We equip contract electronics firms with complete surface-mount lines, and their customers' boards change weekly. We need an automatic pick and place machine to stand in those lines.

1. Quantity: 300 a year. Works cost aim: 45,000 euros each, without feeders.
2. Boards from 60 x 50 to 410 x 350 mm, 0.5 to 3.5 mm thick.
3. Parts from 0.6 x 0.3 mm chips to 40 mm square, 12 mm high and 30 g.
4. At least 9,000 chips an hour on a full board, from either side's feeders, each placed within 0.05 mm.
5. Room for 100 of our 8 mm electric tape feeders. Each is 14.8 mm wide and has a 6 mm wide, 5 mm deep tongue. Two 5 mm locating pins stand 20 and 95 mm above its seat, and the tape is picked 130 mm above the seat.
6. Boards pass at the SMEMA height of 900 mm, with SMEMA 14-pin sockets to the neighbours.
7. At most 1.85 m of line length between board openings, 2.4 x 2.3 m of floor with everything shut, and 1,800 kg.
8. Supply: 380 V three-phase, 4.7 kW; air at 0.5 MPa.
9. Operators work on both sides, each with a VESA 75 monitor and a stop button. Opening a cover over moving parts stops all motion.
10. A control fault that drives an axis into its end at full speed must not break anything.
11. The customer's own fitter must be able to exchange the placing head within an hour.
12. The maker has milling, turning, grinding, sheet metal work, welding, painting, printing and an assembly hall. Its suppliers cover castings, forgings, extrusions, mouldings, springs, circuit boards and motion components.

## Design

## What 9,000 chips an hour asks

Six parts may take 6 / 2.5 = 2.4 s. I plan on 15 m/s² and 1.67 m/s fore and aft. A typical trip from the rear feeders, to the middle of a 350 mm board, is 370 mm: 0.37/1.67 + 1.67/15 = 0.33 s. A spindle needs about 0.16 s down and up, and a hop between places 0.1 s.

| Spindles | Time allowed | Two trips + one joint pick + placings + hops |
|---|---|---|
| 1 | 0.4 s | 0.98 s, fails |
| 5 | 2.0 s | 2.02 s, fails |
| 6 | 2.4 s | 2.28 s |

So the head has six spindles. They stand at 30 mm pitch over feeder slots at 15 mm, so that all six can pick at once from every second slot.

## Layout: what moves, and what drives it

| Choice | Taken | Rejected, and why |
|---|---|---|
| Motion | Head on a gantry, board clamped | Moving the board: placed parts are shaken and the table needs twice the board's room |
| Fore-aft drive | A ball screw each side | One side screw, 732 mm off centre: 60 kg x 15 m/s² x 0.732 m = 0.66 kNm of yaw |
| Drive type | Servos and ground screws | Linear motors with scales: too dear for the cost aim |
| Seeing chips | Mirror and six cameras on the head | Fixed camera behind the conveyor: 0.47 s more per trip from the front feeders |

The fixed camera stays for large parts, which the head's 25 mm fields cannot cover.

## Drives against their loads

Beam and head are estimated at 60 kg. Turning screws and rotors make that act like 107 kg. Across the beam the head acts like 21.5 kg.

| Axis | Needs | Has |
|---|---|---|
| Y, two 1 kW servos, 30 mm lead | 107 x 15 = 1.6 kN; for heating, 1.6 x √(0.94 s / 2.4 s) = 1.0 kN | 1.2 kN rated, 3.6 kN peak |
| X, 750 W servo, 40 mm lead | 21.5 x 15 = 320 N | 340 N rated, 1,000 N peak |
| Z, six 30 W servos | spring 6.1 − weight 1.4 + placing 3 = 7.7 N | 15 N rated, 45 N peak |
| Rotation, three motors for two spindles each | 0.01 Nm for a 30 g, 40 mm part | 0.2 Nm |
| Mirror | against its parking spring, about 7.3 N x 18.5 mm = 0.14 Nm | 0.3 Nm |
| Board belts | about 3 N for a 0.93 kg board | about 6 N of grip a belt, stretched to 9 N; the motor could pull 0.45 Nm / 10.5 mm = 43 N |
| Rail width | under 10 N for a rail on ball bushes | 440 N |
| Pin table | about 22 kg = 215 N | 590 N |

The Y screws reach 1,670/30 x 60 = 3,340 rpm. Bearing pairs clamp both ends. With 1,167 mm between faces and a 22 mm root, whirling starts near 4,420 rpm, even without the nut's support. X misses the usual limit of four fifths: 3,000 against 0.8 x 3,600 = 2,880 rpm. Its top speed must drop from 2 to 1.92 m/s, or its screw become thicker. The far bearings slide as a screw warms.

## Running into the end

At peak force Y needs 1.67² / (2 x 33) = 42 mm to stop, but the limit sensors sit only 5 mm before the ends. A longer overrun would lengthen the machine. So a urethane bumper stands 2.5 mm beyond the travel at each end of each screw. A Y runaway brings 150 J, and 150 J / 20 mm is 7.5 kN on average, shared by two; the peak is about double. Drives that still push at their peak add 3.6 kN x 20 mm = 72 J, which the bumpers have yet to be reckoned for.

## A beam that is light and a base that is not

The beam is 120 mm high and 127 mm deep, with 22 mm flanges and a ribbed web. In steel the same section would weigh 2.9 times as much. In aluminium it bends about 0.06 mm over its 1,300 mm span at full acceleration, so each placing must wait for it to settle. At 300 a year a sand-casting pattern pays; die tooling for a 1.4 m part does not.

The base is welded mainly from 150 x 100 x 6 mm box tube round a 39 mm steel bed, stress relieved, then milled at its seats. An iron casting would need a large pattern and more weight. Most covers hang on a cage of their own, bolted on afterwards, so machining comes before its tubes are in the way.

## Holding the part and the board

The large cup holds 50 mm² x 0.08 N/mm² = 4.0 N. At 15 m/s² on both axes a 30 g part pulls sideways with 0.64 N; friction at 0.3 gives 1.1 N. Chips use ceramic tips, the finest 0.5 mm across. A spring above each nozzle limits the placing force to 2.4–3 N. Without power, springs lift the spindles and park the mirror.

Three belt sections carry the boards. In the middle one an air cylinder raises the pin table. It pushes a thin blade up at each rail, which pinches the board's edge under a lip. The board's top therefore always stops at the same height, whatever its thickness.

## Pieces, materials, processes

| Pieces | Material | Process, and what it asks |
|---|---|---|
| Base and cage tubes | S235 | Sawn, drilled, welded; 5 mm walls are tapped M5 |
| Bed, girders | S235 | Plate and bar; pads milled after welding |
| X beam | A356 | Sand cast with 2° draft in its pockets, then milled |
| Drive housings, carriage, head plates | 6061-T6 | Milled; cutter radii in the pockets |
| Conveyor rails, valve manifold, hood rail | 6063-T6 | Extruded; constant section |
| Blades, lips, belt guides | Stainless 304 | Laser cut |
| Sleeves, nozzle bodies | Stainless 303 | Turned |
| Cabinet covers | DC01, 2 mm | Laser, press brake, paint |
| Pendant case | ABS | Moulded; 1° draft |

Guides, screws, motors, couplings, cameras, valves, cylinders, drives and the computer are bought. A 5 kVA transformer gives 200 V, so that standard servo drives serve.

## Leads to a moving head

Two drag chains of 87 mm radius run frame to beam and beam to head. Leads lie in two layers, 6 mm either side of the chain's middle: 9 mm leads bend at 93 mm, 8 mm ones at 81 mm, both over ten diameters.

## Assembly and head exchange

Base and cage come first, then electrics tray, conveyor, feeder bases, Y axes, beam, head, covers and feeders. Beam and head are built on the bench.

To take the head off, the fitter removes its cover, parts one connector for leads and air, frees the chain end and undoes six M6 screws, holding leads aside from the three on the right. Two dowels return it to its place; one sits in a slot, so the pair cannot bind.

## Check against the brief

| Need | Verdict |
|---|---|
| Cost | Not costed, which must be done before release. Screws instead of linear motors, the welded base and the sand-cast beam serve it |
| Boards | Met: rails open from 40 to 400 mm for 50 to 350, table 460 mm long for 410, 5 mm under the lips for 3.5; a 60 mm board bridges the 23 mm between the belts' level runs |
| Parts, 30 g | Met on holding force. A 12 mm high part clears the mirror by 6 mm; a 40 mm wide one on an outer spindle would touch the mirror's arm, so large parts travel with the mirror parked and go to the fixed camera, whose field is 45 mm. A 0.3 mm wide chip covers the finest tip's 0.2 mm bore; picking it has to be tested |
| 9,000 an hour | To be tested: 0.12 s a cycle is left. Less the delays of the switches between mirror and spindles, that is under 20 ms of settling per part |
| 0.05 mm | To be tested, once the errors of screws, settling and cameras have been added up |
| 100 feeders | Met: 120 slots, 108 of them within reach of every spindle |
| SMEMA | Met: 900 mm, 14-pin sockets |
| Line length, floor | Met: 1,650 of 1,850 mm; 2,156 x 2,060 of 2,400 x 2,300 mm, over the shelves |
| 1,800 kg | Met: 1,600 kg |
| Supply | Air met: cylinders sized at 0.5 MPa. Power to be tested: planned at √3 x 380 V x 7 A = 4.6 kVA. Supplies, pump and computer take 2.1 kW at their ratings. If all seven moves of a cycle ran up to full speed, with 150 J in Y and 43 J in X, they would add 7 x 193 J / 2.4 s = 0.6 kW. That leaves 2 kW for losses, which must be measured. Peaks of about 5.5 kW last only some hundredths of a second; whether the 4.7 kW caps them too must be asked of the buyer |
| Both sides, stops | Consoles met: a VESA 75 monitor and a stop button on each side. Stop buttons and hood switches cut the axis drives and vent the air. If the feeders kept their 24 V, only the control would stop them, so the safety relay cuts that too, through two contactors in series: each bank takes 5 A through poles made for 25 A. The feeders then restart after each stop. Stopping time to be tested against a hand's reach under the opening hood |
| Runaway | To be tested on every axis. Missed on Z and mirror already: a spindle driven down while the mirror is out would break it, and so would a mirror straying into a lowered spindle. The spring needs at least √(2 x 0.05 m x 0.14 kg / 4.7 N) = 0.055 s to lift that spindle clear; the mirror is there after 50° / 2,400°/s = 0.02 s and a short run-up. Switches must enable the Z drives only with the mirror parked, and the mirror's drive only with all spindles up; their delays come out of the 0.12 s a cycle. Where they sit, how quickly they act, and what happens if mirror and spindles start together, has still to be worked out |
| Head exchange | To be tested; the hour must include recalibrating the cameras |

These weak spots remain, and the first and last stay open until correction and switches are proven:
- A metre of screw grows 0.05 mm in about 4 K, and there are no scales. The head's fiducial camera must correct for it.
- Two spindles share each rotation motor, so paired parts are turned one after the other.
- The outermost twelve slots serve only four or five spindles.
- Spindles may descend only with the mirror parked, and the mirror may swing out only with all of them up, which the control and the switches must enforce.

Not yet in the model that follows:
- The switches between mirror and spindles. They hold up its release.
- X's top speed of 1.92 m/s, or a thicker X screw.

design.py (build123d, millimetres) builds the pieces and their assembly, and ends with product, the parts list, where each made piece names the folder of its shop programs. Its other words: bodies: what moves as one, the first standing still; joins: how the copies of a body hold; joints: a tree, each at 0 in the pose drawn; stops: copies that meet at the end of a range; loops: pins that close a linkage; couples: gears, screws, belts and cables; followers: pushed along until they touch; springs: their two ends; cables: drawn only; order: each copy with the way it comes from, and how far; show: about six seconds of the product at work; yearly: how many are made in a year; spec: the ratings, loads, sizes and flows of such a product; drives: what moves each axis; tools: tool points with their payload. Part 1 of 6:

FILE: design.py
"""SMT pick and place machine: one gantry, one head with six vacuum spindles."""

import math
from collections import defaultdict, namedtuple

from build123d import *


X, Y, Z = "x", "y", "z"
ADD, CUT = Mode.ADD, Mode.SUBTRACT
UP, DOWN, LEFT, RIGHT, FRONT, BACK = (0, 0, 1), (0, 0, -1), (-1, 0, 0), (1, 0, 0), (0, -1, 0), (0, 1, 0)
HERE, TURNED = Pos(), Rot(0, 0, 180)
ORIGIN = [(0, 0)]


def pm(half, centre=0):
    return (centre - half, centre + half)


def row(pitch, count, centre=0):
    return [centre + pitch * (k - (count - 1) / 2) for k in range(count)]


def grid(us, vs):
    return [(u, v) for u in us for v in vs]


def polar(radius, angle, centre=(0, 0)):
    return (centre[0] + radius * math.cos(math.radians(angle)), centre[1] + radius * math.sin(math.radians(angle)))


def ring(diameter, count=4, start=45, centre=(0, 0)):
    return [polar(diameter / 2, start + 360 * k / count, centre) for k in range(count)]


# ---- Cabinet: x along the board flow, the front at -y. The rear is the front turned half round.
HALF_L, HALF_D, HEIGHT = 825, 840, 1530
BAY, RECESS = 535, 530  # half width of the feeder bay; where its lower panel stands
SKIRT, SEAM, CREASE, LEAN = 75, 740, 1080, 60
SHEET, GAP = 2, 1  # cover sheet; half a seam between covers
INNER, OUTER = BAY + SHEET, HALF_L - SHEET  # the faces that carry the covers
BOARD_Z = 900  # SMEMA transport height
X_STROKE, Y_REACH, Z_STROKE = 950, (-540, 410), 70
X_POSE, Y_POSE = 205, -330  # where the middle of the spindle row stands

# ---- Standard sizes: pitch, clearance hole, counterbore, head of ISO 4762 and of ISO 7380
PITCH = {2: 0.4, 3: 0.5, 4: 0.7, 5: 0.8, 6: 1, 8: 1.25, 10: 1.5}
CLEAR = {2: 2.4, 3: 3.4, 4: 4.5, 5: 5.5, 6: 6.6, 8: 9, 10: 11}
CBORE = {3: 6, 4: 8, 5: 10, 6: 11, 8: 15}
CAP_HEAD = {2: 3.8, 3: 5.5, 4: 7, 5: 8.5, 6: 10, 8: 13}
BUTTON_HEAD = {3: (5.7, 1.65), 4: (7.6, 2.2), 5: (9.5, 2.75)}
BEARINGS = {"7202": (15, 21.4, 35, 11), "6803": (17, 19.9, 26, 5), "686": (6, 8.2, 13, 5), "6000": (10, 15.1, 26, 8)}  # bore, inner ring, outside, width
SEAT_686, SEAT_6000 = 12.99, 25.98  # bored N7 for the outer rings
SEAT_6803, JOURNAL_6803 = 26.02, 16.98  # slip fits: the thin rings are bonded under preload, and keep their play
DOWEL, DOWEL_TIGHT, DOWEL_FREE = 6, 5.98, 6.02  # ISO 2338 pins, pressed into one piece and a slip fit in the other
DOWEL_SLOT = 2  # of two dowels far apart, one stands in a slot that is so much longer than wide
LEAD_IN, STANDOFF, WASHER, CLINCH_SHANK = 0.5, 10, 0.5, 0.9

# ---- Welded base and cover frame
HEAVY, CROSS, LIGHT, WIDE = (150, 100, 6), (100, 100, 5), (40, 40, 5), (40, 60, 5)  # box tubes; their walls are tapped M5
FRAME_Y = RECESS - SHEET
SILL_X, SILL_Z, SILL_HALF, SILL_TOP = INNER + HEAVY[0] / 2, 130, 820, 180
LEG_Y, FOOT_Y, BOSS = FRAME_Y - HEAVY[1] / 2, 762, (60, 25)
CAGE_X, SHIM = OUTER - LIGHT[0], 2  # the cover cage is a weldment of its own, bolted on once the base is machined
BED_Z, BED_X, BED_TOP = (652, 690), CAGE_X - SHIM, 691  # 40 plate, ground on both faces; its pads are milled after welding
CROSS_Z = BED_Z[0] - CROSS[1] / 2
POST_X, GIRDER_Z = BED_X - HEAVY[0] / 2, 941
UPRIGHT_X, UPRIGHT_Y, FRAME_Z = OUTER - LIGHT[0] / 2, 710, (80, HEIGHT - SHEET)
SIDE_RAIL_HALF, SIDE_RAIL_Z = UPRIGHT_Y - WIDE[1] / 2, (120, SEAM, FRAME_Z[1] - WIDE[1] / 2)
JAMB_X, JAMB_Y, STANCHION_Y, STANCHION_TOP = INNER + LIGHT[0] / 2, 750, 570, 915  # the swung mirror passes over the stanchions
JAMB_FOOT, JAMB_FOOT_SCREW_X, CAGE_SCREW_Y = (90, 50, 8), (595, 615), pm(25)
HINGE_Y, ROOF_TUBE_Z = 430, FRAME_Z[1] - LIGHT[1] / 2
ROOF_TUBE_Y, JAMB_TOP = HINGE_Y - WIDE[1] / 2, FRAME_Z[1] - LIGHT[1]
SILL_EARTH_Y = 110
LAP = 15  # a cover's screws stand this far from the middle of a seam
PANEL_SCREWS = grid(pm(422), (145, 620))
SIDE_SCREW_Y, SIDE_SCREW_Z = row(400, 3), (200, 660, 820, 1140, 1420)
SILL_SCREWS, STANCHION_SCREW_Z, JAMB_SCREW_Z = grid((STANCHION_Y, 790), [145]), (620, 900), (790, 1420)
ROOF_SCREW_X, PILLAR_TOP_Y = (-700, -150, 150, 700), (480, 640)

# ---- Gantry but for the beam's height. Beam and head sizes count y from the spindle row.
Rail = namedtuple("Rail", "width high length screws m seat block_w block_l block_h under pattern block_m depth")
RAIL_25 = Rail(23, 22, 1300, row(60, 22), 6, 13, 48, 84, 40, 5.5, (35, 35), 6, 8)  # HGR25 with HGH25 blocks
RAIL_15 = Rail(15, 15, 1160, row(60, 19), 4, 10, 34, 61, 28, 4.3, (26, 26), 4, 5)  # HGR15 with HGH15 blocks
RAIL_9 = Rail(9, 6.5, 110, row(40, 3), 3, 3, 20, 29, 10, 2, (10, 15), 3, 3)  # MGN9
Nut = namedtuple("Nut", "d lead body long flange flats thick screws m")
Y_NUT = Nut(25, 30, 47, 53, 74, 49, 12, grid(pm(26), pm(15)), 6)
X_NUT = Nut(20, 40, 39, 42, 60, 42, 10, grid(pm(21.5), pm(12.5)), 5)
GIRDER_X, GIRDER_Y, GIRDER_TOP, RAIL_BAR = (633, 778), (-610, 800), GIRDER_Z + 45, 40
Y_RAIL_X, Y_RAIL_Z, Y_RAIL_MID = 650, 1022, 105
AXIS_HIGH = 45  # of a ball screw over its pads
Y_SCREW_X, Y_PAD_Z, Y_HOUSING, Y_END = 732, 985, -444, 722.5
Y_SCREW_Z = Y_PAD_Z + AXIS_HIGH
SENSOR_PITCH, SENSOR_HIGH, SENSOR_GAP, Y_BRACKET_LOW = 18, 16, 2, Y_SCREW_Z - 32
SENSOR_SCREWS = grid(pm(SENSOR_PITCH / 2), [0])
Y_SENSORS, Y_SENSOR_Z = grid([745], (-340, 650)), Y_BRACKET_LOW - SENSOR_GAP - SENSOR_HIGH  # home and limit; they see the nut bracket 5 before its ends
HOUSING, HOUSING_FOOT, HOUSING_BODY = (100, 90, 40), 18, 30  # length, width, top; foot flange; half width of the body
HOUSING_SCREWS, CAP_SCREWS, SERVO_SCREWS = grid((14, 68), pm(37.5)), ring(47), ring(90)  # 80 servo flange
SERVO_FLANGE, SERVO_PILOT, SERVO_SHAFT = 80, 70, (19, 35)
CAP, JOURNAL = (62, 22, 2.5), (2, 24, 38, 60)  # cap: across, thick, spigot; steps of the screw's driven end
CAP_SCREW_SEAT = 8
END_BLOCK, END_SCREWS, END_SCREW_SEAT, FAR_JOURNAL = (52, 62, 28), grid((-18, -44), pm(24)), 8, (14, 36, 50)  # steps of the screw's far end
BUMPER, BUMPER_SEAT = (27, 47, 40, 70), (46.6, 8)  # bore, foot, tip, length; its recess. It stands still, 2.5 beyond the nut's travel
# From full speed the X bumper takes 43 J in 15 mm and the Y pair 150 J in 20 mm; the blocks are then still on their rails.
FOOT_X, FOOT_SPAN, FOOT_Z = (623, 778), (25, 315), (Y_RAIL_Z + RAIL_25.block_h, 1092)
Y_BLOCK_AT, Y_BRACKET_SPAN = (70, 270), (195, 245)
Y_BRACKET_SCREWS, BEAM_SCREWS, BEAM_DOWELS = grid(pm(30, Y_SCREW_X), (218, 236)), grid((634, 674), (194, 228)), grid([654], (190, 234))
BEAM_HALF, BEAM_Y, BEAM_Z, BEAM_FLANGE, BEAM_WEB = 692, (120, 245), (FOOT_Z[1], 1212), 22, (186, 206)
BEAM_RIBS, CAST_DRAFT, RAIL_SHOULDER = row(160, 9), 2, 2
X_SCREW_Y, X_SCREW_Z, X_HOUSING, X_END = 135, sum(BEAM_Z) / 2, 592, -561.5
X_PAD_Y, X_RAIL_Z = X_SCREW_Y + AXIS_HIGH, pm(49, X_SCREW_Z)
X_BLOCK_AT, X_BRACKET_HALF = pm(55), 20
CARRIAGE_HALF, CARRIAGE_Y, CARRIAGE_Z = 125, (66, BEAM_Y[0] - RAIL_15.block_h), pm(68, X_SCREW_Z)
X_BRACKET_SCREWS, HEAD_SCREWS = grid(pm(11), pm(21, X_SCREW_Z)), grid(pm(117), row(46, 3, X_SCREW_Z))
HEAD_DOWELS = grid(pm(117), [X_SCREW_Z + 23])
CHAIN_Y, CHAIN_W, CHAIN_END = 190, 70, grid(pm(12), pm(22))  # the X chain's plane; screws of a chain end
CHAIN_HIGH, CHAIN_R, CHAIN_JAW, LAYER = 36, 87, 36, 6  # leads lie in two layers off the chain's middle, all bent to ten diameters or more
CHAIN_LINK, CHAIN_LYING, CHAIN_PLAY, CHAIN_EDGE = 45, 3, 1, 2  # pitch; links that always lie in the trough; its play a side; bevel of the links
X_TRAY_SPAN, X_TRAY_SCREW_X, X_CHAIN_AT = (-190, 660), (-175, 630), -120
X_CHAIN_Z = pm(CHAIN_R, BEAM_Z[1] + SHEET + CHAIN_HIGH / 2 + CHAIN_R)
X_SENSORS, FLAG_SCREWS, FLAG_SHEET = grid(pm(485), [138]), grid(pm(8), [77]), 1.5  # home and limit; they see the carriage's flag
Y_CHAIN_X, Y_TRAY_Z, Y_TRAY_SCREW_Z, Y_CHAIN_AT = 3 + CHAIN_PLAY + CHAIN_W / 2 - CAGE_X, 1230, (1248, 1268), 260
Y_CHAIN_Z = pm(CHAIN_R, Y_TRAY_Z + 3 + CHAIN_HIGH / 2 + CHAIN_R)
Y_CHAIN_TOP = Y_CHAIN_Z[1] - CHAIN_HIGH / 2
X_BEND = Pos(298 + X_POSE / 2, CHAIN_Y, sum(X_CHAIN_Z) / 2)  # the chains' bends travel half as far as head and beam
Y_BEND = Pos(Y_CHAIN_X, Y_POSE / 2 - 130, sum(Y_CHAIN_Z) / 2) * Rot(0, 0, -90)
MAST_X, MAST_SCREWS = -690, grid((-665, -635), pm(22, CHAIN_Y))

# ---- Head. Inside sizes
SPINDLE_PITCH = 30
SPINDLE_X, R_MOTOR_X, R_MOTOR_Y = row(SPINDLE_PITCH, 6), row(2 * SPINDLE_PITCH, 3), -44
HEAD_HALF, CHEEK, PLATE_Y, PLATE_Z = 100, 10, (50, CARRIAGE_Y[0]), (1010, 1282)
BARREL_Z, SHELF_Z = (PLATE_Z[0], 1050), 1042  # spindle housing, and the shelf of the R motors
BARREL_SCREWS, BARREL_END_SCREWS, PLATE_END_SCREWS = grid(R_MOTOR_X, [1030]), grid((-8, 30), [1030]), grid([58], (1062, 1240, 1268))
BARREL_DOWELS = grid(pm(88), [1030])
NOZZLE_TIP, NOZZLE_SEAT, SPLINE_Z, SLEEVE_Z = 965, 980, (990, 1205), (1004, 1068)
TIP_LONG, TIPS = 6, {"Fine": (0.5, 0.2), "Chip": (0.75, 0.38), "Medium": (1.2, 0.65), "Wide": (2.2, 1.4)}  # outside and bore: for 0201, 0402, 0603 to 1206, small ICs
HOLDER_TRAVEL, HOLDER_STEP, HOLDER_TOP, HOLDER_NECK, SPIGOT = 1.5, 989.5, 996.5, 8, 5  # the holder slides on the shaft's spigot
HOLDER_WASHER, CROSS_PIN, CROSS_PIN_Z = 1001, 1.5, 994.25
HOLDER_SLOT, HOLDER_SLOT_Z = (CROSS_PIN + 0.02, CROSS_PIN + HOLDER_TRAVEL + 0.02), CROSS_PIN_Z - NOZZLE_SEAT - HOLDER_TRAVEL / 2
ARM_Z, COLLAR, Z_BLOCK_Z, Z_RAIL_Z, Z_IDLER_Z, Z_MOTOR_Z = (1168, 1182), 7, 1199, 1164, 1085, 1300
SLEEVE_SCREW, SPRING_SEAT = 2.75, 29  # heights in the sleeve: the set screw that holds the spline nut; the floor of the spring's bore
Z_RAIL_Y = PLATE_Y[0] + 1  # the floor of the rails' datum grooves
Z_PAD_Y, Z_PAD_TOP, Z_PULLEY_Y = (36, Z_RAIL_Y - RAIL_9.block_h), 1217, 21.5
BUFFER, BUFFER_Y, STOP_BAR_Y = 8, sum(Z_PAD_Y) / 2, (32, PLATE_Y[0])  # across and high; the sliders rise against the buffers
STOP_BAR_Z = (Z_PAD_TOP + BUFFER, Z_PAD_TOP + BUFFER + 10)
STOP_BAR_SCREWS = grid(R_MOTOR_X, [sum(STOP_BAR_Z) / 2])
Z_PLATE_Y, Z_PLATE_Z, Z_PLATE_SCREWS = (42, PLATE_Y[0]), (1262, 1322), grid(R_MOTOR_X, [1272])
MINI_FLANGE, MINI_PILOT, MINI_SHAFT, MINI_LONG, MINI_SCREWS, MINI_WALL = 28, 20, (5, 27), 62, ring(33, 2), 4.5  # 28 servo flange
BELT, BELT_W, BELT_AT, PULLEY_LONG = 1.2, 6, 2.5, 18  # 2 mm pitch timing belt
PULLEY_20, PULLEY_40, PULLEY_60 = 12.2, 25, 37.7
CLAMP_X, CLAMP_SCREWS = PULLEY_20 / 2 + 0.75 * BELT, grid((20.5, 33.5), [sum(ARM_Z) / 2])  # the clamp squeezes the belt by a quarter
MIRROR_PIVOT, MIRROR_AT, MIRROR_PARK, VIEW_ANGLE = (14, 988), (0, 939), 70, 28
MIRROR_HALF, MIRROR_ARM, MIRROR_MOTOR = 89, 6, (88, 1052)
MIRROR_TILT = -(90 - VIEW_ANGLE) / 2
MIRROR_KNEE = (40, 968)  # parked, the cranked arms clear a turning part of 55 square
LEVER_X, LEVER_POST, FINGER, FINGER_ANGLE = (HEAD_HALF + CHEEK + 1, HEAD_HALF + CHEEK + 9), polar(20, -60), (26, 6), 95  # the parking lever, with the mirror at work
MIRROR_BUFFER_AT, PARK_ANCHOR, PARK_SPRING_X = 22, (36, 1068), LEVER_X[1] + 5
FINGER_CLEAR = math.degrees(math.asin((BUFFER + FINGER[1]) / 2 / MIRROR_BUFFER_AT))
MIRROR_BUFFERS = [polar(MIRROR_BUFFER_AT, angle, MIRROR_PIVOT) for angle in (FINGER_ANGLE + MIRROR_PARK + FINGER_CLEAR, FINGER_ANGLE - FINGER_CLEAR)]
CAMERA_BAR, CAMERA_SCREWS, LIGHT_BAR = (134, 150), ring(30, 2), (98, 106)
MANIFOLD_Y, MANIFOLD_Z, GALLERIES, GALLERY_D = (-60, -30), (1124, 1172), grid([-50], (1137, 1151)), 6.8
MANIFOLD_END_SCREWS, VALVE_SCREWS, OUTLET = grid([-37], (1131, 1164)), [(-11, 1129), (11, 1166)], (-48, 1160)
DECK_Z, DECK, DECK_Y, DECK_SCREW_Y = 1330, 3, (-80, 125), (-40, 40)
COVER_HALF, COVER_Y, COVER_Z, COVER_SHEET, COVER_SCREWS = 125, (-88, 125), (1268, 1305, 1395, 1426), 1.5, grid((-55, 100), [1315])
NOSE_X, NOSE_Y, NOSE_Z, NOSE_SCREWS = (27, HEAD_HALF + CHEEK + COVER_SHEET), (-102, -38), (972, 1072), grid([-48], (1002, 1042))
EYE_Y, EYE_Z, EYE_FOOT_SCREWS, EYE_SCREWS = (-72, -62), (BARREL_Z[1], 1100), grid(pm(18), [-67]), grid(pm(9), [1080])
FILTER_HIGH, HEAD_CHAIN_X, CHAIN_POST = 35, 15, X_CHAIN_Z[1] - CHAIN_HIGH / 2 - DECK_Z - DECK
HEAD_PLUG, HEAD_PLUG_Y, HEAD_PLUG_SCREWS = (170, 26, 30), 46, grid(pm(92), [46])
Z_LEAD_Y, R_LEAD_Y, FRONT_LEAD_Y, SIDE_WAY = 140, -56, -72, (103, 95)
TUBE_LOOP_Z = 1270  # each vacuum tube stands in a loop that pays out its spindle's whole stroke
PCB_SIZE, PCB_SCREWS, HEAD_PCB_AT = (150, 90, 1.6), grid(row(70, 3), pm(40)), (0, -20)
PCB_PORTS, PCB_BUS = [(side * (12.5 + 14.5 * k), -33) for side in (-1, 1) for k in range(4)[::side]], (-54, 33)  # eight ports; the plug for 24 V and bus

# ---- Conveyor, pin table and stations. A rail's own y counts from the board's edge.
FRONT_EDGE, BOARD_WIDTH, BOARD_SIZE = -225, (40, 400), (460, 1.6)
REAR_EDGE = FRONT_EDGE + BOARD_WIDTH[1] + 0.5
RAIL_HALF, RAIL_Z, RAIL_WEB, RAIL_LEAD_IN = 822, (825, BOARD_Z + 5), 6, (12, 3)  # SMEMA: a lead-in of 3, and under 19 without support
SECTIONS, IDLER_X, IDLER_D, FLAT_BELT = row(551, 3), 264, 16, (1, 3)
IDLER_Z, DRIVE_AT, DRIVE_D = BOARD_Z - FLAT_BELT[0] - IDLER_D / 2, (-245, 858), 20
SNUB_AT = (-221, 867)  # this idler presses on the belt's outside and wraps it round the drive pulley
BELT_IDLERS = grid(pm(IDLER_X), [IDLER_Z]) + [SNUB_AT]
NEMA_17, NEMA_23 = grid(pm(15.5), pm(15.5)), grid(pm(23.57), pm(23.57))  # NEMA 17 and NEMA 23 hole patterns
LIP_SCREWS, GUIDE_SCREWS = grid(row(100, 6), [-10]), grid(row(200, 3), [BOARD_Z - 6])
BLADE_Y, BLADE_TOP, BLADE_LEG_X, BELT_Y, GUIDE_BUSH = (0.15, 2.15), BOARD_Z - 0.2, 177, 2.3, 5  # the edge clamp rises between rail and belt; a leg stands under the shortest board
BOARD_SENSOR_X, BOARD_SENSOR_Z, STOPPER_X, STOPPER_STROKE = (-740, -400, 207, 740), 840, 234, 25
STOPPER_Y, STOPPER_Z = 14, (825, 868)  # down, its rod leaves 17 under the board
STAND_X, STAND_THICK, STAND_SCREW_X, STAND_TOP_X = 345, 25, pm(57), pm(12)
STANDS, STAND_DOWEL_X = grid(pm(STAND_X), pm(241.5)), pm(28)
STAND_INNER = (STANDS[0][1] + STAND_THICK / 2, STANDS[1][1] - STAND_THICK / 2)
RAIL_FOOT_Y, LEAD_Z, SHAFT_Z, LEAD_PITCH, LEAD_NUT_SCREWS = -22, 740, 792, 4, ring(32)
BUSH, BUSH_SEAT = (16, 28, 37), 27.98  # LM16 ball bush
NEMA_23_SHAFT = 6.35
PULLEY_Y = STAND_INNER[1] + STAND_THICK + 1  # the lead screws' ends overhang the stands, so that the belts slip on
WIDTH_MOTOR_X, WIDTH_MOTOR_Y = 470, PULLEY_Y - 5
WIDTH_BRACKET_SCREWS = grid(pm(42, WIDTH_MOTOR_X), [230])
JOCKEY, JOCKEY_FACE, JOCKEY_SCREWS = (-260, 716), 17.5 - PULLEY_Y, grid([-260], (-222, -206))  # it tensions the link belt
WIDTH_SENSORS, WIDTH_COLLAR, WIDTH_OVERRUN = grid([STAND_X], (200, -179)), (30, 11), 0.5  # home and limit; they see the carriage 5 before its ends
TABLE_X, TABLE_Y, TABLE_Z, TABLE_STROKE = pm(230), (-229, 179), (763, 775), 22  # raised, it leaves a finger's room under the rails
LIFT_AT, LIFT_HIGH = (40, -115), 62  # toward the stopper and the fixed rail, where small boards lie
TABLE_MID = (0, sum(TABLE_Y) / 2)
TABLE_GUIDES, LIFT_SCREWS = grid(pm(170), [TABLE_MID[1]]), grid(pm(25, LIFT_AT[0]), pm(25, LIFT_AT[1]))
TABLE_BUSH, TABLE_FLANGE, TABLE_BUSH_PCD, TABLE_BUSH_SEAT = (30, 45, 123), (74, 10), 60, 3.9  # LMF30L long ball bush: it keeps the table level under a small board
TABLE_BUSH_HOLE = TABLE_BUSH[1] + 1  # the bushes line up on the rods before their flanges are tightened
TABLE_BUSH_SCREWS = [p for c in TABLE_GUIDES for p in ring(TABLE_BUSH_PCD, centre=c)]
TABLE_ROD_Z, TABLE_ROD_THREAD = (TABLE_Z[0] - 210, TABLE_Z[0]), 20
PINS, PIN_HIGH = grid(row(180, 3), (-92, 42)), RAIL_Z[1] - TABLE_STROKE - TABLE_Z[1]  # pins and clamp blades are equally high; any board of 0.38 to 4.2 stops them under the lips
BRIDGE_Y, BRIDGE_Z = (224, 278), (RAIL_Z[0], RAIL_Z[0] + 12)
STATION_Y = sum(BRIDGE_Y) / 2
CHANGER_X, CHANGER_HALF, CHANGER_POST, CHANGER_PORTS = -150, (118, 27), 50, grid(row(SPINDLE_PITCH, 7), pm(11))
CHANGER_TOP, CHANGER_SEAT = NOZZLE_SEAT - Z_STROKE + 3, 3.4  # within the spindles' reach, and under the mirror's swing
SHUTTER, SHUTTER_STROKE, SHUTTER_PINS, SHUTTER_PIN_HIGH = 1.5, 10, grid(row(70, 4), pm(22.5)), 2
PUSHER_Z, PUSHER_LONG, PUSHER_ROD, PUSHER_SCREWS = CHANGER_TOP - 14, 27, 31, ring(22, 2)  # the shutter's cylinder
CHANGER_SCREWS, UP_CAMERA_X, UP_CAMERA_SCREWS, BIN_X, BIN_SCREWS = grid(pm(108), [0]), 40, grid(pm(21), pm(21)), 180, grid(pm(50), [0])
BED_WAYS, BED_CLAMPS = grid(pm(575), pm(300)) + [(0, 200)], grid(pm(700), pm(300))

# ---- Feeder bases, drawn for the front. 60 slots, and two spare grooves at each end for wide feeders.
SLOT_PITCH, SLOT_W, SLOT_DEEP = SPINDLE_PITCH / 2, 6, 5
SLOTS = row(SLOT_PITCH, 64)
BANK_HALF, BANK_Y, BANK_Z, WALL_Y, WALL_TOP = 495, (-505, -300), (735, 770), (-300, -280), 895
BEARER_X, BEARER_SCREW_Y, BANK_SCREW_Y, APRON_SCREW_Z = row(405, 3), (480, 320), (-450, -350), 708
WALL_SCREWS, PIN_ROWS, STRIP_SCREWS = grid(row(210, 5), [750]), (790, 865), grid(row(210, 5), [828])
BANK_DOWELS, BANK_DOWEL, BANK_DOWEL_LONG = grid((BEARER_X[0], BEARER_X[-1]), [-400]), 8, 70  # through the outer bearers, from bed to plate
BAR_SCREWS, COMB_SCREWS, GUARD_SCREWS = grid(row(300, 4), [BANK_Z[0] + 16]), grid(row(240, 5), [BANK_Z[0] + 4.5]), grid((-470, -340), [750])
CONTACT_Z, CONTACT_PLUG_X, FEEDER_BEAM = 779, pm(482), (-345, 910)
CONTACT_SCREWS = [(x, CONTACT_Z) for x, _ in STRIP_SCREWS]
FEEDER_SLOTS, PICK_Y = (41, 52), -320
FEEDER_HALF, FEEDER_BELLY, HOLDER_SHEET = 6.7, 750, 0.7  # with its holder a feeder is 14.8 wide
REELS = {178: ((-700, 640), (240, 305)), 330: ((-800, 565), (248, 320))}  # a reel's centre, and the angles of the rods that cradle it

# ---- Covers and console, drawn for the front. Side panels, roof and the rear's service panels
TOP_RADIUS = 10
LEAN_ANGLE = math.degrees(math.atan2(LEAN, HEIGHT - CREASE))
DOOR_X, DOOR_Z, DOOR_GAP, DOOR_PIVOT, DOOR_HINGE_Z = (-808, -550), (176, 620), 1.5, (-802, 5 - HALF_D), (250, 546)
GAUGE, GAUGE_D, DISPLAY, DISPLAY_SIZE, LATCH, LATCH_SIZE = (-651, 509), 54, (-707, 509), 42, (-595, 396), (50, 32)
GAUGE_SWEEP, GAUGE_TICKS, GAUGE_READS = 270, 21, 0.55  # 0 to 1 MPa
AIR_BRACKET_Z, AIR_BRACKET, CATCH_AT = (440, 560), 4, (-595, 470)
AIR_FACE = -JAMB_Y - LIGHT[1] / 2 - AIR_BRACKET
ISOLATOR_WINDOW, ISOLATOR, KEY_SWITCH = ((676, 488), (152, 106)), (690, 488), (622, 496)
SERVICE_WINDOW, AIR_WINDOW = ((680, 420), (180, 400)), ((-680, 380), (180, 220))
MAINS_INLET, SMEMA_SOCKETS, AIR_INLET = (680, 270), grid(pm(40, 680), [370]), (-680, 320)
Flange = namedtuple("Flange", "across screws m cut_out")
SMEMA_FLANGE, MAINS_FLANGE = Flange(36.5, grid(pm(14.3), pm(14.3)), 3, 27), Flange(56, grid(pm(22), pm(22)), 4, 36)  # SMEMA: CPC shell 17, 14 pins
ISOLATOR_SCREWS = grid(pm(24), pm(24))
KEY_BLADE, KEY_BOW, KEY_TAG = (2, 7, 16), (20, 22), (22, 52, 2.5)
DATA_PORTS = grid([680], row(35, 4, 520))
PANEL_TOP, PULLS, PULL_SIZE = 663, grid(pm(245), [460]), (134, 92)
BOARD_WAY, VENT, FAN_AT, FAN_SCREWS = ((0, 900), (540, 60)), (110, 7), (0, 400), grid(pm(52.5), pm(52.5))  # 120 mm fan
HOOD_HALF, HOOD_NOSE, HOOD_RAIL_Z, HOOD_OPEN = 530, -HALF_D - 2, (980, 1056), 70
HOOD_ANGLE = math.degrees(math.atan2(LEAN, HEIGHT - HOOD_RAIL_Z[1]))
WINDOW_HALF, WINDOW_HIGH, PANE = 487, 410, 5
WINDOW_STUDS = grid(pm(502), row(170, 3, 215)) + grid(row(200, 5), [WINDOW_HIGH + 15])
HOOD_HINGE_X, LEAF_SCREW_X, LEAF_SCREW_Y, HINGE_Z = pm(490), pm(20), 20, HEIGHT + 7
HOOD_RAIL_SCREWS = [(-826, 1000), (-822, 1040)]
HOOD_SWITCH_Z, STRUT_FOOT, STRUT_HEAD, STRUT_X = (1000, 1030), (-JAMB_Y, 1365), (-565, 1505), 515
HOOD_CHEEK, STRUT_EYE = 3, 9.6
STRUT_SEAT, STRUT_BLOCK_SCREWS = STRUT_X + 5, grid([-JAMB_Y], pm(15, STRUT_FOOT[1] - 33))  # the pins seat on solid steel beside the eyes
STRUT_BLOCK_WIDE, STRUT_BOSS = 18, (6, 20, HOOD_HALF - HOOD_CHEEK - STRUT_SEAT)
BUTTON_PLATE, BUTTON_WINDOW = ((686, 236), (218, 127)), ((686, 236), (186, 100))
BUTTONS, STOP_BUTTON, BUTTON_STUDS = grid(row(43, 3, 667), pm(23, 235)), (757, 235), grid(pm(101, 686), pm(56, 236))
PENDANT_AT, PENDANT, PENDANT_WALL, PENDANT_MAGNETS = (760, 128), (62, 135, 22), 2.5, grid([0], (-45, 20))
SHELF_X, SHELF_Y, SHELF_TOP, SHELF_BRACKET_X, SHELF_SCREW_Z = (562, 1078), (-1030, -HALF_D - 1), 1040, (566, 776), (990, 1022)
SHELF_BRACKET, SHELF_RIB, SHELF_RIB_Y, SHELF_BACKING = 4, (20, 20, 2), -920, 5  # they bear 150 N on the free corner
SOCKET_AT, MONITOR_BRACKET = (680, 1000), 4
MONITOR, MONITOR_AT, MONITOR_BACK, REAR_MONITOR_RISE, VESA = (370, 300, 45), (741, 1578), -815, 50, grid(pm(37.5), pm(37.5))  # VESA 75
MONITOR_FOOT_SCREWS, MONITOR_WAY = grid(pm(35, MONITOR_AT[0]), (-755, -705)), (690, -600)
MONITOR_HUMP, MONITOR_VENTS = (310, 240, 20), grid(row(9, 29), [92]) + grid([x + dx for x in pm(105) for dx in row(9, 6)], (-55, -15, 25))
TOWER_AT, TOWER_D, TOWER_Z, LAMP = (-630, -700), 50, (1548, 1750, 1830), 38

# ---- Electrics tray under the bed
TRAY_HALF, TRAY_Z, TRAY_SCREW_X = (510, 500), (SILL_TOP, SILL_TOP + 5), row(300, 4)
BASE_PCBS, EARTH_STUD = grid([210], row(105, 3)), (40, 110)
Unit = namedtuple("Unit", "size places")  # width, depth, height; where its copies stand
UNITS = {
    "Computer": Unit((320, 230, 170), [(-330, -280)]),
    "Servo drive": Unit((65, 170, 170), grid(row(85, 3, -30), [-300])),
    "Head drive rack": Unit((200, 170, 150), [(225, -300)]),
    "Stepper drive rack": Unit((120, 170, 110), [(410, -300)]),
    "Logic supply": Unit((65, 125, 125), [(-450, 0)]),
    "Motor supply": Unit((85, 125, 125), [(-355, 0)]),
    "Breaker": Unit((54, 85, 75), [(-260, 0), (70, 280)]),
    "Contactor": Unit((45, 85, 90), grid(pm(32, -150), [0]) + grid((-73, -137), [-130])),  # two for the drives, two for the feeders
    "Safety relay": Unit((24, 100, 110), [(-55, 0)]),
    "Terminal block": Unit((90, 60, 50), [(40, 0)]),
    "Fuse block": Unit((110, 50, 60), [(40, -115)]),
    "Camera supply": Unit((110, 60, 125), [(410, 120)]),
    "Dump valve": Unit((60, 50, 80), [(410, -115)]),
    "Valve island": Unit((110, 70, 60), [(410, 0)]),
    "Transformer": Unit((300, 200, 270), [(-320, 280)]),
    "Mains filter": Unit((70, 200, 90), [(-70, 280)]),
    "Vacuum pump": Unit((300, 150, 190), [(300, 280)]),
}


# ---- Features. Each works in the open BuildPart. Across x a place is (y, z), across y (x, z), across z (x, y).
def point(axis, centre, along):
    u, v = centre
    return {X: (along, u, v), Y: (u, along, v), Z: (u, v, along)}[axis]


def facing(axis, centre, along, sign=1):
    """A place whose z points along the axis."""
    return Location(Plane(origin=point(axis, centre, along), x_dir=point(axis, (1, 0), 0), z_dir=point(axis, (0, 0), sign)))


def push(sketch, axis, ends, mode=ADD, on=HERE):
    """Extrudes a sketch along the axis, from one end to the other; 'on' tilts the whole feature."""
    plane = {X: Plane.YZ, Y: Plane.XZ, Z: Plane.XY}[axis]
    placed = on * Pos(point(axis, (0, 0), ends[0])) * plane.location * sketch
    way = (on * Pos(point(axis, (0, 0), 1))).position - on.position
    extrude(placed, amount=ends[1] - ends[0], dir=way, mode=mode)


def outline(corners):
    """A sketch through corners (u, v) or (u, v, radius)."""
    runs = []
    for a, b, c in zip(corners[-1:] + corners[:-1], corners, corners[1:] + corners[:1]):
        here = Vector(b[:2])
        if len(b) == 2:
            runs.append([here])
            continue
        back, ahead = (Vector(a[:2]) - here).normalized(), (Vector(c[:2]) - here).normalized()
        half = math.acos(back.dot(ahead)) / 2
        crown = here + (back + ahead).normalized() * (b[2] / math.sin(half) - b[2])
        runs.append([here + back * (b[2] / math.tan(half)), crown, here + ahead * (b[2] / math.tan(half))])
    with BuildSketch() as sketch:
        with BuildLine():
            for run, following in zip(runs, runs[1:] + runs[:1]):
                if len(run) == 3:
                    ThreePointArc(*run)
                if (following[0] - run[-1]).length > 1e-6:
                    Line(run[-1], following[0])
        make_face()
    return sketch.sketch


def prism(axis, corners, ends, mode=ADD, on=HERE):
    push(outline(corners), axis, ends, mode, on)


def pads(axis, centres, size, ends, r=0, mode=ADD, on=HERE):
    """Like rectangles, with corner radius r."""
    with BuildSketch() as sketch:
        with Locations(*centres):
            if r and 2 * r >= min(size):
                SlotOverall(max(size), min(size), rotation=0 if size[0] > size[1] else 90)
            elif r:
                RectangleRounded(*size, r)
            else:
                Rectangle(*size)
    push(sketch.sketch, axis, ends, mode, on)


def pockets(axis, centres, size, ends, r=0, on=HERE):
    pads(axis, centres, size, ends, r, CUT, on)


def block(xs, ys, zs, mode=ADD, r=0, about=Z, on=HERE):
    """A box between limits; its edges along 'about' take the radius r."""
    us, vs, ends = {X: (ys, zs, xs), Y: (xs, zs, ys), Z: (xs, ys, zs)}[about]
    pads(about, [(sum(us) / 2, sum(vs) / 2)], (abs(us[1] - us[0]), abs(vs[1] - vs[0])), ends, r, mode, on)


def rods(axis, centres, d, ends, mode=ADD, on=HERE):
    with BuildSketch() as sketch:
        with Locations(*centres):
            Circle(d / 2)
    push(sketch.sketch, axis, ends, mode, on)


def holes(axis, centres, d, ends, on=HERE):
    rods(axis, centres, d, ends, CUT, on)


def sunk(axis, centres, d, mouth, ends):
    """Holes with a 90 degree cone at the first end."""
    holes(axis, centres, d, ends)
    with Locations(*[facing(axis, c, ends[0], math.copysign(1, ends[1] - ends[0])) for c in centres]):
        Cone(mouth / 2, d / 2, (mouth - d) / 2, align=(Align.CENTER, Align.CENTER, Align.MIN), mode=CUT)


def seats(axis, centres, d, ends):
    """Bores with a lead-in."""
    sunk(axis, centres, d, d + 2 * LEAD_IN, ends)


def dowel_pair(axis, centres, d, ends):
    """A round hole that locates, and a slot in line with it that only keeps the piece from turning."""
    holes(axis, centres[:1], d, ends)
    pockets(axis, centres[1:], (d + DOWEL_SLOT, d), ends, d / 2)


def tapped(axis, centres, m, ends):
    """Blind threads; the core hole runs three pitches deeper."""
    holes(axis, centres, m, ends)
    holes(axis, centres, round(m - PITCH[m] + 0.001, 1), (ends[0], ends[1] + math.copysign(3 * PITCH[m], ends[1] - ends[0])))


def counterbored(axis, centres, m, ends, seat):
    holes(axis, centres, CLEAR[m], ends)
    holes(axis, centres, CBORE[m], (ends[0], seat))


def turned(profile, mode=ADD, on=HERE):
    """Revolves corners (radius, z) about z."""
    revolve(on * Plane.XZ.location * outline(profile), axis=Axis.Z.located(on), mode=mode)


def beside(line, t):
    """The polyline t to the left of this one."""
    ways = [(Vector(b[:2]) - Vector(a[:2])).normalized() for a, b in zip(line, line[1:])]
    lefts = [Vector(-w.Y, w.X) for w in ways]
    moved = [Vector(p[:2]) + (a + b) * (t / (1 + a.dot(b))) for p, a, b in zip(line, lefts[:1] + lefts, lefts + lefts[-1:])]
    return [(p.X, p.Y) for p in moved]


def folded(axis, line, t, ends, mode=ADD):
    """Bent sheet: the metal lies left of the line; a corner's inside radius is its third number, or t."""
    near, far = [line[0]], beside(line, t)
    for k, (a, b, c) in enumerate(zip(line, line[1:], line[2:]), 1):
        r = b[2] if len(b) > 2 else t
        left = (b[0] - a[0]) * (c[1] - b[1]) > (b[1] - a[1]) * (c[0] - b[0])
        near.append((*b[:2], r + t * left))
        far[k] = (*far[k], r + t * (not left))
    prism(axis, near + [line[-1]] + far[::-1], ends, mode)


def box_tube(axis, section, ends):
    w, h, wall = section
    pads(axis, ORIGIN, (w, h), ends, 2 * wall)
    pockets(axis, ORIGIN, (w - 2 * wall, h - 2 * wall), ends, wall)


def handed(piece, hand):
    """The right-hand piece, or its mirror image."""
    return piece if hand > 0 else mirror(piece, about=Plane.YZ)


# ---- Standard parts
def make_screw(kind, m, length):
    tip = [(0, -length), (0.4 * m, -length), (m / 2, 0.1 * m - length)]
    if kind == "Screw":
        r = CAP_HEAD[m] / 2
        head, top = [(m / 2, 0), (r, 0), (r, 0.9 * m), (r - 0.06 * m, m), (0, m)], m
    elif kind == "Button screw":
        r, top = BUTTON_HEAD[m][0] / 2, BUTTON_HEAD[m][1]
        head = [(m / 2, 0), (r, 0), (r, 0.15 * top), (0.9 * r, 0.4 * top), (0.4 * r, top), (0, top)]
    elif kind == "Sunk screw":
        head, top = [(m / 2, -0.62 * m), (1.12 * m, 0), (0, 0)], 0
    else:
        head, top = [(m / 2, 0), (0, 0)], 0
    with BuildPart() as part:
        turned(tip + head)
        prism(Z, ring(m * (0.87 if kind == "Screw" else 0.6), 6, 0), (top, top - 0.45 * m), CUT)
    return part.part


def make_nut(m, flats, high):
    with BuildPart() as part:
        prism(Z, ring(flats / math.cos(math.pi / 6), 6, 0), (0, high))
        holes(Z, ORIGIN, m, (0, high))
    return part.part


def make_ring(inside, outside, high):
    with BuildPart() as part:
        rods(Z, ORIGIN, outside, (0, high))
        holes(Z, ORIGIN, inside, (0, high))
    return part.part


def make_bearing(name, outer):
    bore, race, outside, width = BEARINGS[name]
    near, far, edge = (outside / 2, race / 2 + 0.05, -0.3) if outer else (bore / 2, race / 2, 0.3)
    with BuildPart() as part:
        turned([(far, 0), (near + edge, 0), (near, 0.3), (near, width - 0.3), (near + edge, width), (far, width)])
    return part.part


def make_stud(long=12):
    with BuildPart() as part:
        turned([(0, 0), (2, 0), (2, long - 0.5), (1.6, long), (0, long)])
    return part.part


def make_clinch_nut(m, shank, across, high):
    with BuildPart() as part:
        turned([(m / 2, -CLINCH_SHANK), (shank / 2, -CLINCH_SHANK), (shank / 2, 0), (across / 2, 0), (across / 2, high), (m / 2, high)])
    return part.part


# ---- Frame
def make_sill():
    with BuildPart() as part:
        box_tube(Y, HEAVY, pm(SILL_HALF))
        holes(Z, grid([0], pm(FOOT_Y)), 25, (-HEAVY[1], 0))
        holes(Z, grid([x - SILL_X for x in JAMB_FOOT_SCREW_X], pm(JAMB_Y)), 6, (0, HEAVY[1]))
        holes(Z, [(0, SILL_EARTH_Y)], 5, (0, HEAVY[1]))  # earth screw, on bare metal
        holes(X, [(s * y, z - SILL_Z) for y, z in SILL_SCREWS for s in (-1, 1)], 5, (-HEAVY[0], 0))
    return part.part


def make_leg(length, post=False):
    with BuildPart() as part:
        box_tube(Z, HEAVY, (0, length))
        holes(X, [(0, length / 2)], 10, (-HEAVY[0], 0))  # vent
        if post:
            holes(X, grid(CAGE_SCREW_Y, [SEAM - BED_TOP]), 6, (0, HEAVY[0]))
    return part.part


def make_cross_tube(level):
    with BuildPart() as part:
        box_tube(X, CROSS, pm(INNER))
        holes(Y, [(x, z - level) for x, z in PANEL_SCREWS if abs(z - level) < CROSS[1] / 2], 5, (-CROSS[0], 0))
        if level == SILL_Z:
            holes(Z, grid(TRAY_SCREW_X, [0]), 5, (0, CROSS[1]))
    return part.part


def make_foot_boss():
    d, high = BOSS
    with BuildPart() as part:
        turned([(12, 0), (d / 2 - 1, 0), (d / 2, 1), (d / 2, high), (12, high)])
    return part.part


def make_foot():
    with BuildPart() as part:
        turned([(0, 0), (56, 0, 3), (56, 14, 6), (24, 26), (16, 32), (12, 32), (12, 120), (0, 120)])
    return part.part


def stand_dowels():
    return [(x + dx, y) for x, y in STANDS for dx in STAND_DOWEL_X]


def make_bed():
    top, rough = BED_Z[1] - BED_Z[0], BED_TOP - BED_Z[0]
    with BuildPart() as part:
        block(pm(BED_X), pm(FRAME_Y), (0, rough))
        for centres, size in ((grid(pm(385), [0]), (300, 530)), ([TABLE_MID], (420, 90)), ([LIFT_AT], (80, 80)), (grid(BEARER_X, pm(411)), (56, 276))):
            pockets(Z, centres, size, (top, rough), 10.5)  # pads for conveyor, guides, lift and feeder bearers
        holes(Z, BED_WAYS, 70, (0, rough))
        holes(Z, BED_CLAMPS, CLEAR[6], (0, rough))  # it is clamped by these while its pads are milled
        seats(Z, TABLE_GUIDES, TABLE_BUSH_HOLE, (top, 0))
        holes(Z, stand_dowels(), DOWEL_TIGHT, (top, top - 10))
        holes(Z, [(x, s * y) for x, y in BANK_DOWELS for s in (-1, 1)], BANK_DOWEL - 0.02, (top, top - 12))
        tapped(Z, [p for c in WIDTH_SENSORS for p in moved(SENSOR_SCREWS, c)], 3, (top, top - 6))
        tapped(Z, TABLE_BUSH_SCREWS, 6, (top, top - 14))
        tapped(Z, LIFT_SCREWS + WIDTH_BRACKET_SCREWS + JOCKEY_SCREWS, 6, (top, top - 12))
        tapped(Z, [(x + dx, y) for x, y in STANDS for dx in STAND_SCREW_X], 8, (top, top - 14))
        tapped(Z, [(x, s * y) for x, y in grid(BEARER_X, BEARER_SCREW_Y) for s in (-1, 1)], 8, (top, top - 14))
    return part.part


def make_girder(hand):
    with BuildPart() as part:
        block(GIRDER_X, GIRDER_Y, (GIRDER_Z, GIRDER_TOP))
        for ys in ((GIRDER_Y[0] - 20, Y_HOUSING + 10), (Y_END - 6, GIRDER_Y[1] + 20)):  # pads for the bearings
            block((Y_SCREW_X - HOUSING[1] / 2 - 3, GIRDER_X[1] + 20), ys, (Y_PAD_Z, GIRDER_TOP), CUT, 6)
        tapped(Z, [(Y_SCREW_X + v, Y_HOUSING - u) for u, v in HOUSING_SCREWS] + [(Y_SCREW_X + v, Y_END - u) for u, v in END_SCREWS], 6, (Y_PAD_Z, Y_PAD_Z - 14))
        for x, y in Y_SENSORS:
            block((x - 20, GIRDER_X[1] + 20), pm(12, y), (Y_SENSOR_Z, GIRDER_TOP), CUT, 6)
            tapped(Z, moved(SENSOR_SCREWS, (x, y)), 3, (Y_SENSOR_Z, Y_SENSOR_Z - 6))
    return handed(part.part, hand)


def make_rail_bar():
    """The Y rail lies against its datum shoulder."""
    seat, ys = Y_RAIL_Z - GIRDER_TOP, pm(RAIL_25.length / 2)
    with BuildPart() as part:
        block(pm(RAIL_BAR / 2, 5), ys, (0, RAIL_BAR))
        block((-RAIL_25.width / 2, RAIL_BAR), ys, (seat, RAIL_BAR), CUT)
        tapped(Z, grid([0], RAIL_25.screws), 6, (seat, seat - 14))
    return part.part


def make_upright():
    with BuildPart() as part:
        box_tube(Z, WIDE, FRAME_Z)
        holes(X, grid(pm(LAP), SIDE_SCREW_Z), 5, (0, WIDE[0]))
        holes(X, grid([0], Y_TRAY_SCREW_Z), 5, (0, -WIDE[0]))
    return part.part


def cage_screw_y():
    return [y + dy for y in pm(LEG_Y) for dy in CAGE_SCREW_Y]


def make_side_rail(top):
    with BuildPart() as part:
        box_tube(Y, WIDE, pm(SIDE_RAIL_HALF))
        holes(X, grid(SIDE_SCREW_Y, [0] if top else pm(LAP)), 5, (0, WIDE[0]))
        if top:
            holes(Z, grid([0], [s * y for y in (200, *PILLAR_TOP_Y) for s in (-1, 1)]), 5, (0, WIDE[1]))
        else:
            holes(X, grid(cage_screw_y(), [0]), CLEAR[6], (0, -WIDE[0]))
            holes(X, grid(cage_screw_y(), [0]), 13, (0, WIDE[0]))  # the screws' heads pass the outer wall
    return part.part


def make_jamb_foot():
    long, wide, thick = JAMB_FOOT
    with BuildPart() as part:
        block((INNER, INNER + long), pm(wide / 2), (0, thick), r=3)
        holes(Z, grid(JAMB_FOOT_SCREW_X, [0]), CLEAR[6], (0, thick))
        holes(Z, [(JAMB_X, 0)], 10, (0, thick))  # vent
    return part.part


def make_roof_tube():
    with BuildPart() as part:
        box_tube(X, (WIDE[1], WIDE[0], WIDE[2]), pm(CAGE_X))
        holes(Z, grid(ROOF_SCREW_X, [0]), 5, (0, WIDE[0]))
        holes(Z, grid([x + dx for x in HOOD_HINGE_X for dx in LEAF_SCREW_X], [ROOF_TUBE_Y - HINGE_Y + LEAF_SCREW_Y]), 4, (0, WIDE[0]))
    return part.part


def make_roof_arm():
    with BuildPart() as part:
        box_tube(Y, LIGHT, (-JAMB_Y - LIGHT[1] / 2, -HINGE_Y))
        holes(Z, [(0, -y) for y in PILLAR_TOP_Y], 5, (0, LIGHT[1]))
    return part.part


def make_jamb(air):
    """Its -x face looks into the bay; one of the four also carries the air bracket."""
    with BuildPart() as part:
        box_tube(Z, LIGHT, (SILL_TOP + JAMB_FOOT[2], JAMB_TOP))
        holes(X, grid([0], JAMB_SCREW_Z), 5, (0, -LIGHT[0]))
        holes(X, grid([0], HOOD_SWITCH_Z), 4, (0, -LIGHT[0]))
        holes(X, moved(STRUT_BLOCK_SCREWS, (JAMB_Y, 0)), 5, (0, -LIGHT[0]))
        if air:
            holes(Y, grid([0], AIR_BRACKET_Z), 5, (0, LIGHT[1]))
    return part.part


def make_stanchion():
    with BuildPart() as part:
        box_tube(Z, LIGHT, (SILL_TOP, STANCHION_TOP))
        holes(X, grid([0], STANCHION_SCREW_Z), 5, (0, -LIGHT[0]))
    return part.part


# ---- Linear guides and screw drives, shared by X and Y
def rail_section(rail, play):
    w, h, dent = rail.width / 2 + play, rail.high + play, rail.width / 10
    side = [(w, 0), (w, 0.4 * h), (w - dent, 0.5 * h), (w - dent, 0.65 * h), (w, 0.75 * h), (w, h)]
    return side + [(-u, v) for u, v in side[::-1]]


def make_rail(rail):
    with BuildPart() as part:
        prism(X, rail_section(rail, 0), pm(rail.length / 2))
        counterbored(Z, grid(rail.screws, [0]), rail.m, (rail.high, 0), rail.seat)
    return part.part


def block_screws(rail, centre=(0, 0)):
    return grid(pm(rail.pattern[0] / 2, centre[0]), pm(rail.pattern[1] / 2, centre[1]))


def make_guide_block(rail):
    with BuildPart() as part:
        block(pm(0.36 * rail.block_l), pm(rail.block_w / 2), (rail.under, rail.block_h))
        block(pm(rail.block_l / 2), pm(0.47 * rail.block_w), (rail.under, 0.95 * rail.block_h))  # end caps with wipers
        prism(X, rail_section(rail, 0.03), pm(rail.block_l), CUT)
        holes(Z, block_screws(rail), rail.block_m, (rail.block_h, rail.block_h - rail.depth - 0.3))
    return part.part


def make_ball_screw(nut, length):
    """Along x from the housing's face; the end block's face lies at -length."""
    collar, _, thread, end = JOURNAL
    with BuildPart() as part:
        rods(X, ORIGIN, nut.d, (-length, -14))
        rods(X, ORIGIN, 20, (-length - FAR_JOURNAL[0], collar))
        rods(X, ORIGIN, 15, (-length - FAR_JOURNAL[2], thread))
        rods(X, ORIGIN, 12, (thread, end))
    return part.part


def make_bumper():
    bore, foot, tip, long = BUMPER
    with BuildPart() as part:
        turned([(bore / 2, 0), (foot / 2 - 1, 0), (foot / 2, 1), (foot / 2, long - 15), (tip / 2, long - 7), (tip / 2, long), (bore / 2, long)])
    return part.part


def make_ball_nut(nut):
    with BuildPart() as part:
        rods(X, ORIGIN, nut.flange, (0, nut.thick))
        block((0, nut.thick), pm(nut.flange), pm(nut.flats / 2), Mode.INTERSECT)
        rods(X, ORIGIN, nut.body - 0.04, (-nut.long, 0))
        holes(X, ORIGIN, nut.d + 0.06, (-nut.long, nut.thick))
        holes(X, nut.screws, CLEAR[nut.m], (0, nut.thick))
    return part.part


def make_drive_housing():
    long, wide, top = HOUSING
    wall = long - 16
    with BuildPart() as part:
        block((0, long), pm(wide / 2), (-AXIS_HIGH, top))
        for side in (-1, 1):
            block((-10, wall), (side * HOUSING_BODY, side * wide), (HOUSING_FOOT - AXIS_HIGH, top), CUT, 8.5)
        block((30, wall), pm(22), (-24, top), CUT, 8.5)  # room for the coupling
        seats(X, ORIGIN, 35, (0, JOURNAL[1]))
        holes(X, ORIGIN, 28, (0, 32))
        seats(X, ORIGIN, SERVO_PILOT, (long, long - 4))
        holes(X, ORIGIN, 42, (long, wall - 9))
        tapped(X, CAP_SCREWS, 5, (0, 10))
        tapped(X, SERVO_SCREWS, 6, (long, long - 10))
        holes(Z, HOUSING_SCREWS, CLEAR[6], pm(AXIS_HIGH))
    return part.part


def make_bearing_cap():
    """Its flange stands clear of the housing, so that its screws clamp the outer rings. Its recess holds a bumper."""
    (across, thick, spigot), (recess, deep) = CAP, BUMPER_SEAT
    with BuildPart() as part:
        turned([(14, deep - thick), (recess / 2, deep - thick), (recess / 2, 0.5 - thick), (recess / 2 + 0.5, -thick), (across / 2 - 0.5, -thick), (across / 2, 0.5 - thick), (across / 2, 0),
                (17.45, 0), (17.45, spigot - 0.5), (16.95, spigot), (14, spigot)])
        counterbored(Z, CAP_SCREWS, 5, (-thick, 0), -CAP_SCREW_SEAT)
    return part.part


def make_screw_locknut():
    with BuildPart() as part:
        turned([(7.5, 0), (10.5, 0), (10.5, 7), (13, 7), (13, 13), (7.5, 13)])
        pockets(Z, grid(pm(14), [0]), (4, 30), (7, 13))
    return part.part

def make_coupling():
    with BuildPart() as part:
        turned([(6, 0), (20, 0), (20, 14), (15, 14), (15, 22), (20, 22), (20, 36), (9.5, 36), (9.5, 19), (6, 19)])
        holes(Y, grid([14], (7, 29)), 6, (6, 20))  # its own clamp screws
    return part.part


def make_servo(length):
    with BuildPart() as part:
        pads(Z, ORIGIN, (SERVO_FLANGE, SERVO_FLANGE), (0, -8), 6)
        pads(Z, ORIGIN, (SERVO_FLANGE, SERVO_FLANGE), (-8, 26 - length), 3)
        holes(Z, ring(100), 26, (-8, -length))  # room for the screws
        rods(Z, ORIGIN, 62, (26 - length, -length))  # encoder
        rods(Z, ORIGIN, SERVO_PILOT - 0.03, (0, 3))
        pads(Y, [(0, 22 - length), (0, 52 - length)], (22, 18), (25, 52), 2)  # keyed sockets: encoder, power
        holes(Z, SERVO_SCREWS, CLEAR[6], (0, -8))
        holes(Z, ORIGIN, SERVO_SHAFT[0] + 0.06, (3, -50))
    return part.part


def make_shaft(d, ends):
    with BuildPart() as part:
        turned([(0, ends[0]), (d / 2, ends[0]), (d / 2, ends[1] - 0.4), (d / 2 - 0.4, ends[1]), (0, ends[1])])
    return part.part


def make_end_block():
    """Its preloaded bearing pair holds the screw's end straight, and slides as the screw warms."""
    (long, wide, top), (recess, deep) = END_BLOCK, BUMPER_SEAT
    with BuildPart() as part:
        prism(X, [(-wide / 2, -AXIS_HIGH), (wide / 2, -AXIS_HIGH), (wide / 2, top, 3), (-wide / 2, top, 3)], (-long, 0))
        seats(X, ORIGIN, recess, (0, -deep))
        seats(X, ORIGIN, 35, (-long, 2 - FAR_JOURNAL[0]))
        holes(X, ORIGIN, 28, (0, -long))
        counterbored(Z, END_SCREWS, 6, (top, -AXIS_HIGH), END_SCREW_SEAT)
    return part.part


def make_sensor():
    with BuildPart() as part:
        block(pm(13), pm(6), (0, 4), r=2)
        block(pm(5), pm(6), (4, SENSOR_HIGH))
        holes(Z, SENSOR_SCREWS, CLEAR[3], (0, 4))
    return part.part


# ---- Beam
def make_y_bracket():
    with BuildPart() as part:
        block(pm(40, Y_SCREW_X), Y_BRACKET_SPAN, (Y_BRACKET_LOW, FOOT_Z[0]), r=4, about=Y)
        seats(Y, [(Y_SCREW_X, Y_SCREW_Z)], Y_NUT.body, Y_BRACKET_SPAN)
        tapped(Y, [(Y_SCREW_X + u, Y_SCREW_Z + v) for u, v in Y_NUT.screws], 6, (Y_BRACKET_SPAN[0], Y_BRACKET_SPAN[0] + 15))
        tapped(Z, Y_BRACKET_SCREWS, 6, (FOOT_Z[0], FOOT_Z[0] - 14))
    return part.part


def make_beam_foot(hand):
    with BuildPart() as part:
        tongue = Y_SCREW_X - HOUSING[1] / 2 - 5  # it passes the drive housing
        prism(Z, [(FOOT_X[0], FOOT_SPAN[0], 6), (tongue, FOOT_SPAN[0], 6), (tongue, 135, 12), (FOOT_X[1], 185, 20), (FOOT_X[1], 260, 20), (tongue, FOOT_SPAN[1], 6), (FOOT_X[0], FOOT_SPAN[1], 6)], FOOT_Z)
        holes(Z, BEAM_DOWELS, DOWEL_FREE, FOOT_Z)
        counterbored(Z, [p for y in Y_BLOCK_AT for p in block_screws(RAIL_25, (Y_RAIL_X, y))] + Y_BRACKET_SCREWS, 6, FOOT_Z[::-1], FOOT_Z[0] + 23)
        counterbored(Z, BEAM_SCREWS, 8, FOOT_Z, FOOT_Z[0] + 9)
    return handed(part.part, hand)


def make_beam(stock=0):
    """Sand cast, parted in the middle of the web. With stock: the raw casting."""
    parting, slope = sum(BEAM_WEB) / 2, math.tan(math.radians(CAST_DRAFT))
    front, pad, trough = BEAM_Y[0] - (stock or RAIL_SHOULDER), X_PAD_Y - stock, (BEAM_Z[1] - BEAM_Z[0]) / 2 - BEAM_FLANGE
    with BuildPart() as part:
        with BuildSketch(Plane.XZ.offset(-parting)) as face:
            with Locations((0, X_SCREW_Z)):
                Rectangle(2 * BEAM_HALF, BEAM_Z[1] - BEAM_Z[0] + 4 * stock)
        extrude(face.sketch, amount=parting - front, taper=1)
        extrude(face.sketch, amount=BEAM_Y[1] - parting, dir=BACK, taper=1)
        if not stock:  # top and bottom are milled flat
            ends = [(-BEAM_HALF, parting), (-BEAM_HALF + (parting - front) * math.tan(math.radians(1)), front)]
            ends = [(-BEAM_HALF + (BEAM_Y[1] - parting) * math.tan(math.radians(1)), BEAM_Y[1]), *ends]
            prism(Z, ends + [(-x, y) for x, y in ends[::-1]], BEAM_Z, Mode.REPLACE)
        mouth, floor = (trough - (y - BEAM_Y[0]) * slope for y in (front, BEAM_WEB[0]))
        prism(X, [(front, X_SCREW_Z - mouth), (BEAM_WEB[0], X_SCREW_Z - floor, 5), (BEAM_WEB[0], X_SCREW_Z + floor, 5), (front, X_SCREW_Z + mouth)], pm(BEAM_HALF), CUT)
        prism(Z, [(X_HOUSING - 8 - stock * slope, front), (X_HOUSING - 8 + (pad - BEAM_Y[0]) * slope, pad), (BEAM_HALF, pad), (BEAM_HALF, front)], pm(100, X_SCREW_Z), CUT)
        for x0, x1 in ((X_HOUSING - 4, BEAM_HALF - 2), (X_END - END_BLOCK[0] - 4, X_END + 4)):  # pads for the bearings
            block((x0, x1), (pad, parting), pm(trough + 1, X_SCREW_Z))
        with BuildSketch(Plane.XZ.offset(-BEAM_Y[1])) as bays:
            with Locations(*grid([x + 80 for x in BEAM_RIBS[:-1]], [X_SCREW_Z])):
                RectangleRounded(146, 2 * trough, 12)
        extrude(bays.sketch, amount=BEAM_Y[1] - BEAM_WEB[1], taper=CAST_DRAFT, mode=CUT)
        fillet([e for e in part.edges() if abs(e.center().Y - BEAM_WEB[1]) < 0.01 and abs(e.center().X) < BEAM_RIBS[-1] and e.bounding_box().size.Y < 0.01], 4)
        if not stock:
            for z in X_RAIL_Z:  # each rail stands on a datum shoulder
                block(pm(BEAM_HALF), (front, BEAM_Y[0]), (z - RAIL_15.width / 2, z + BEAM_FLANGE), CUT)
            tapped(Y, grid(RAIL_15.screws, X_RAIL_Z), 4, (BEAM_Y[0], BEAM_Y[0] + 11))
            holes(Z, [(s * x, y) for x, y in BEAM_DOWELS for s in (-1, 1)], DOWEL_TIGHT, (BEAM_Z[0], BEAM_Z[0] + 10))
            tapped(Y, [(X_HOUSING + u, X_SCREW_Z + v) for u, v in HOUSING_SCREWS] + moved(END_SCREWS, (X_END, X_SCREW_Z)), 6, (pad, pad + 14))
            tapped(Z, [(s * x, y) for x, y in BEAM_SCREWS for s in (-1, 1)], 8, (BEAM_Z[0], BEAM_Z[0] + 15))
            tapped(Z, grid(X_TRAY_SCREW_X, [CHAIN_Y]) + MAST_SCREWS + [(X_CHAIN_AT + u, CHAIN_Y + v) for u, v in CHAIN_END], 5, (BEAM_Z[1], BEAM_Z[1] - 11))
            tapped(Z, [p for c in X_SENSORS for p in moved(SENSOR_SCREWS, c)], 3, (BEAM_Z[1], BEAM_Z[1] - 6))
    return part.part


def make_x_bracket():
    with BuildPart() as part:
        block(pm(X_BRACKET_HALF), (CARRIAGE_Y[1], X_SCREW_Y + 27), pm(30, X_SCREW_Z), r=3, about=X)
        seats(X, [(X_SCREW_Y, X_SCREW_Z)], X_NUT.body, pm(X_BRACKET_HALF)[::-1])
        tapped(X, [(X_SCREW_Y + v, X_SCREW_Z + u) for u, v in X_NUT.screws], 5, (X_BRACKET_HALF, X_BRACKET_HALF - 11))
        tapped(Y, X_BRACKET_SCREWS, 6, (CARRIAGE_Y[1], CARRIAGE_Y[1] + 14))
    return part.part
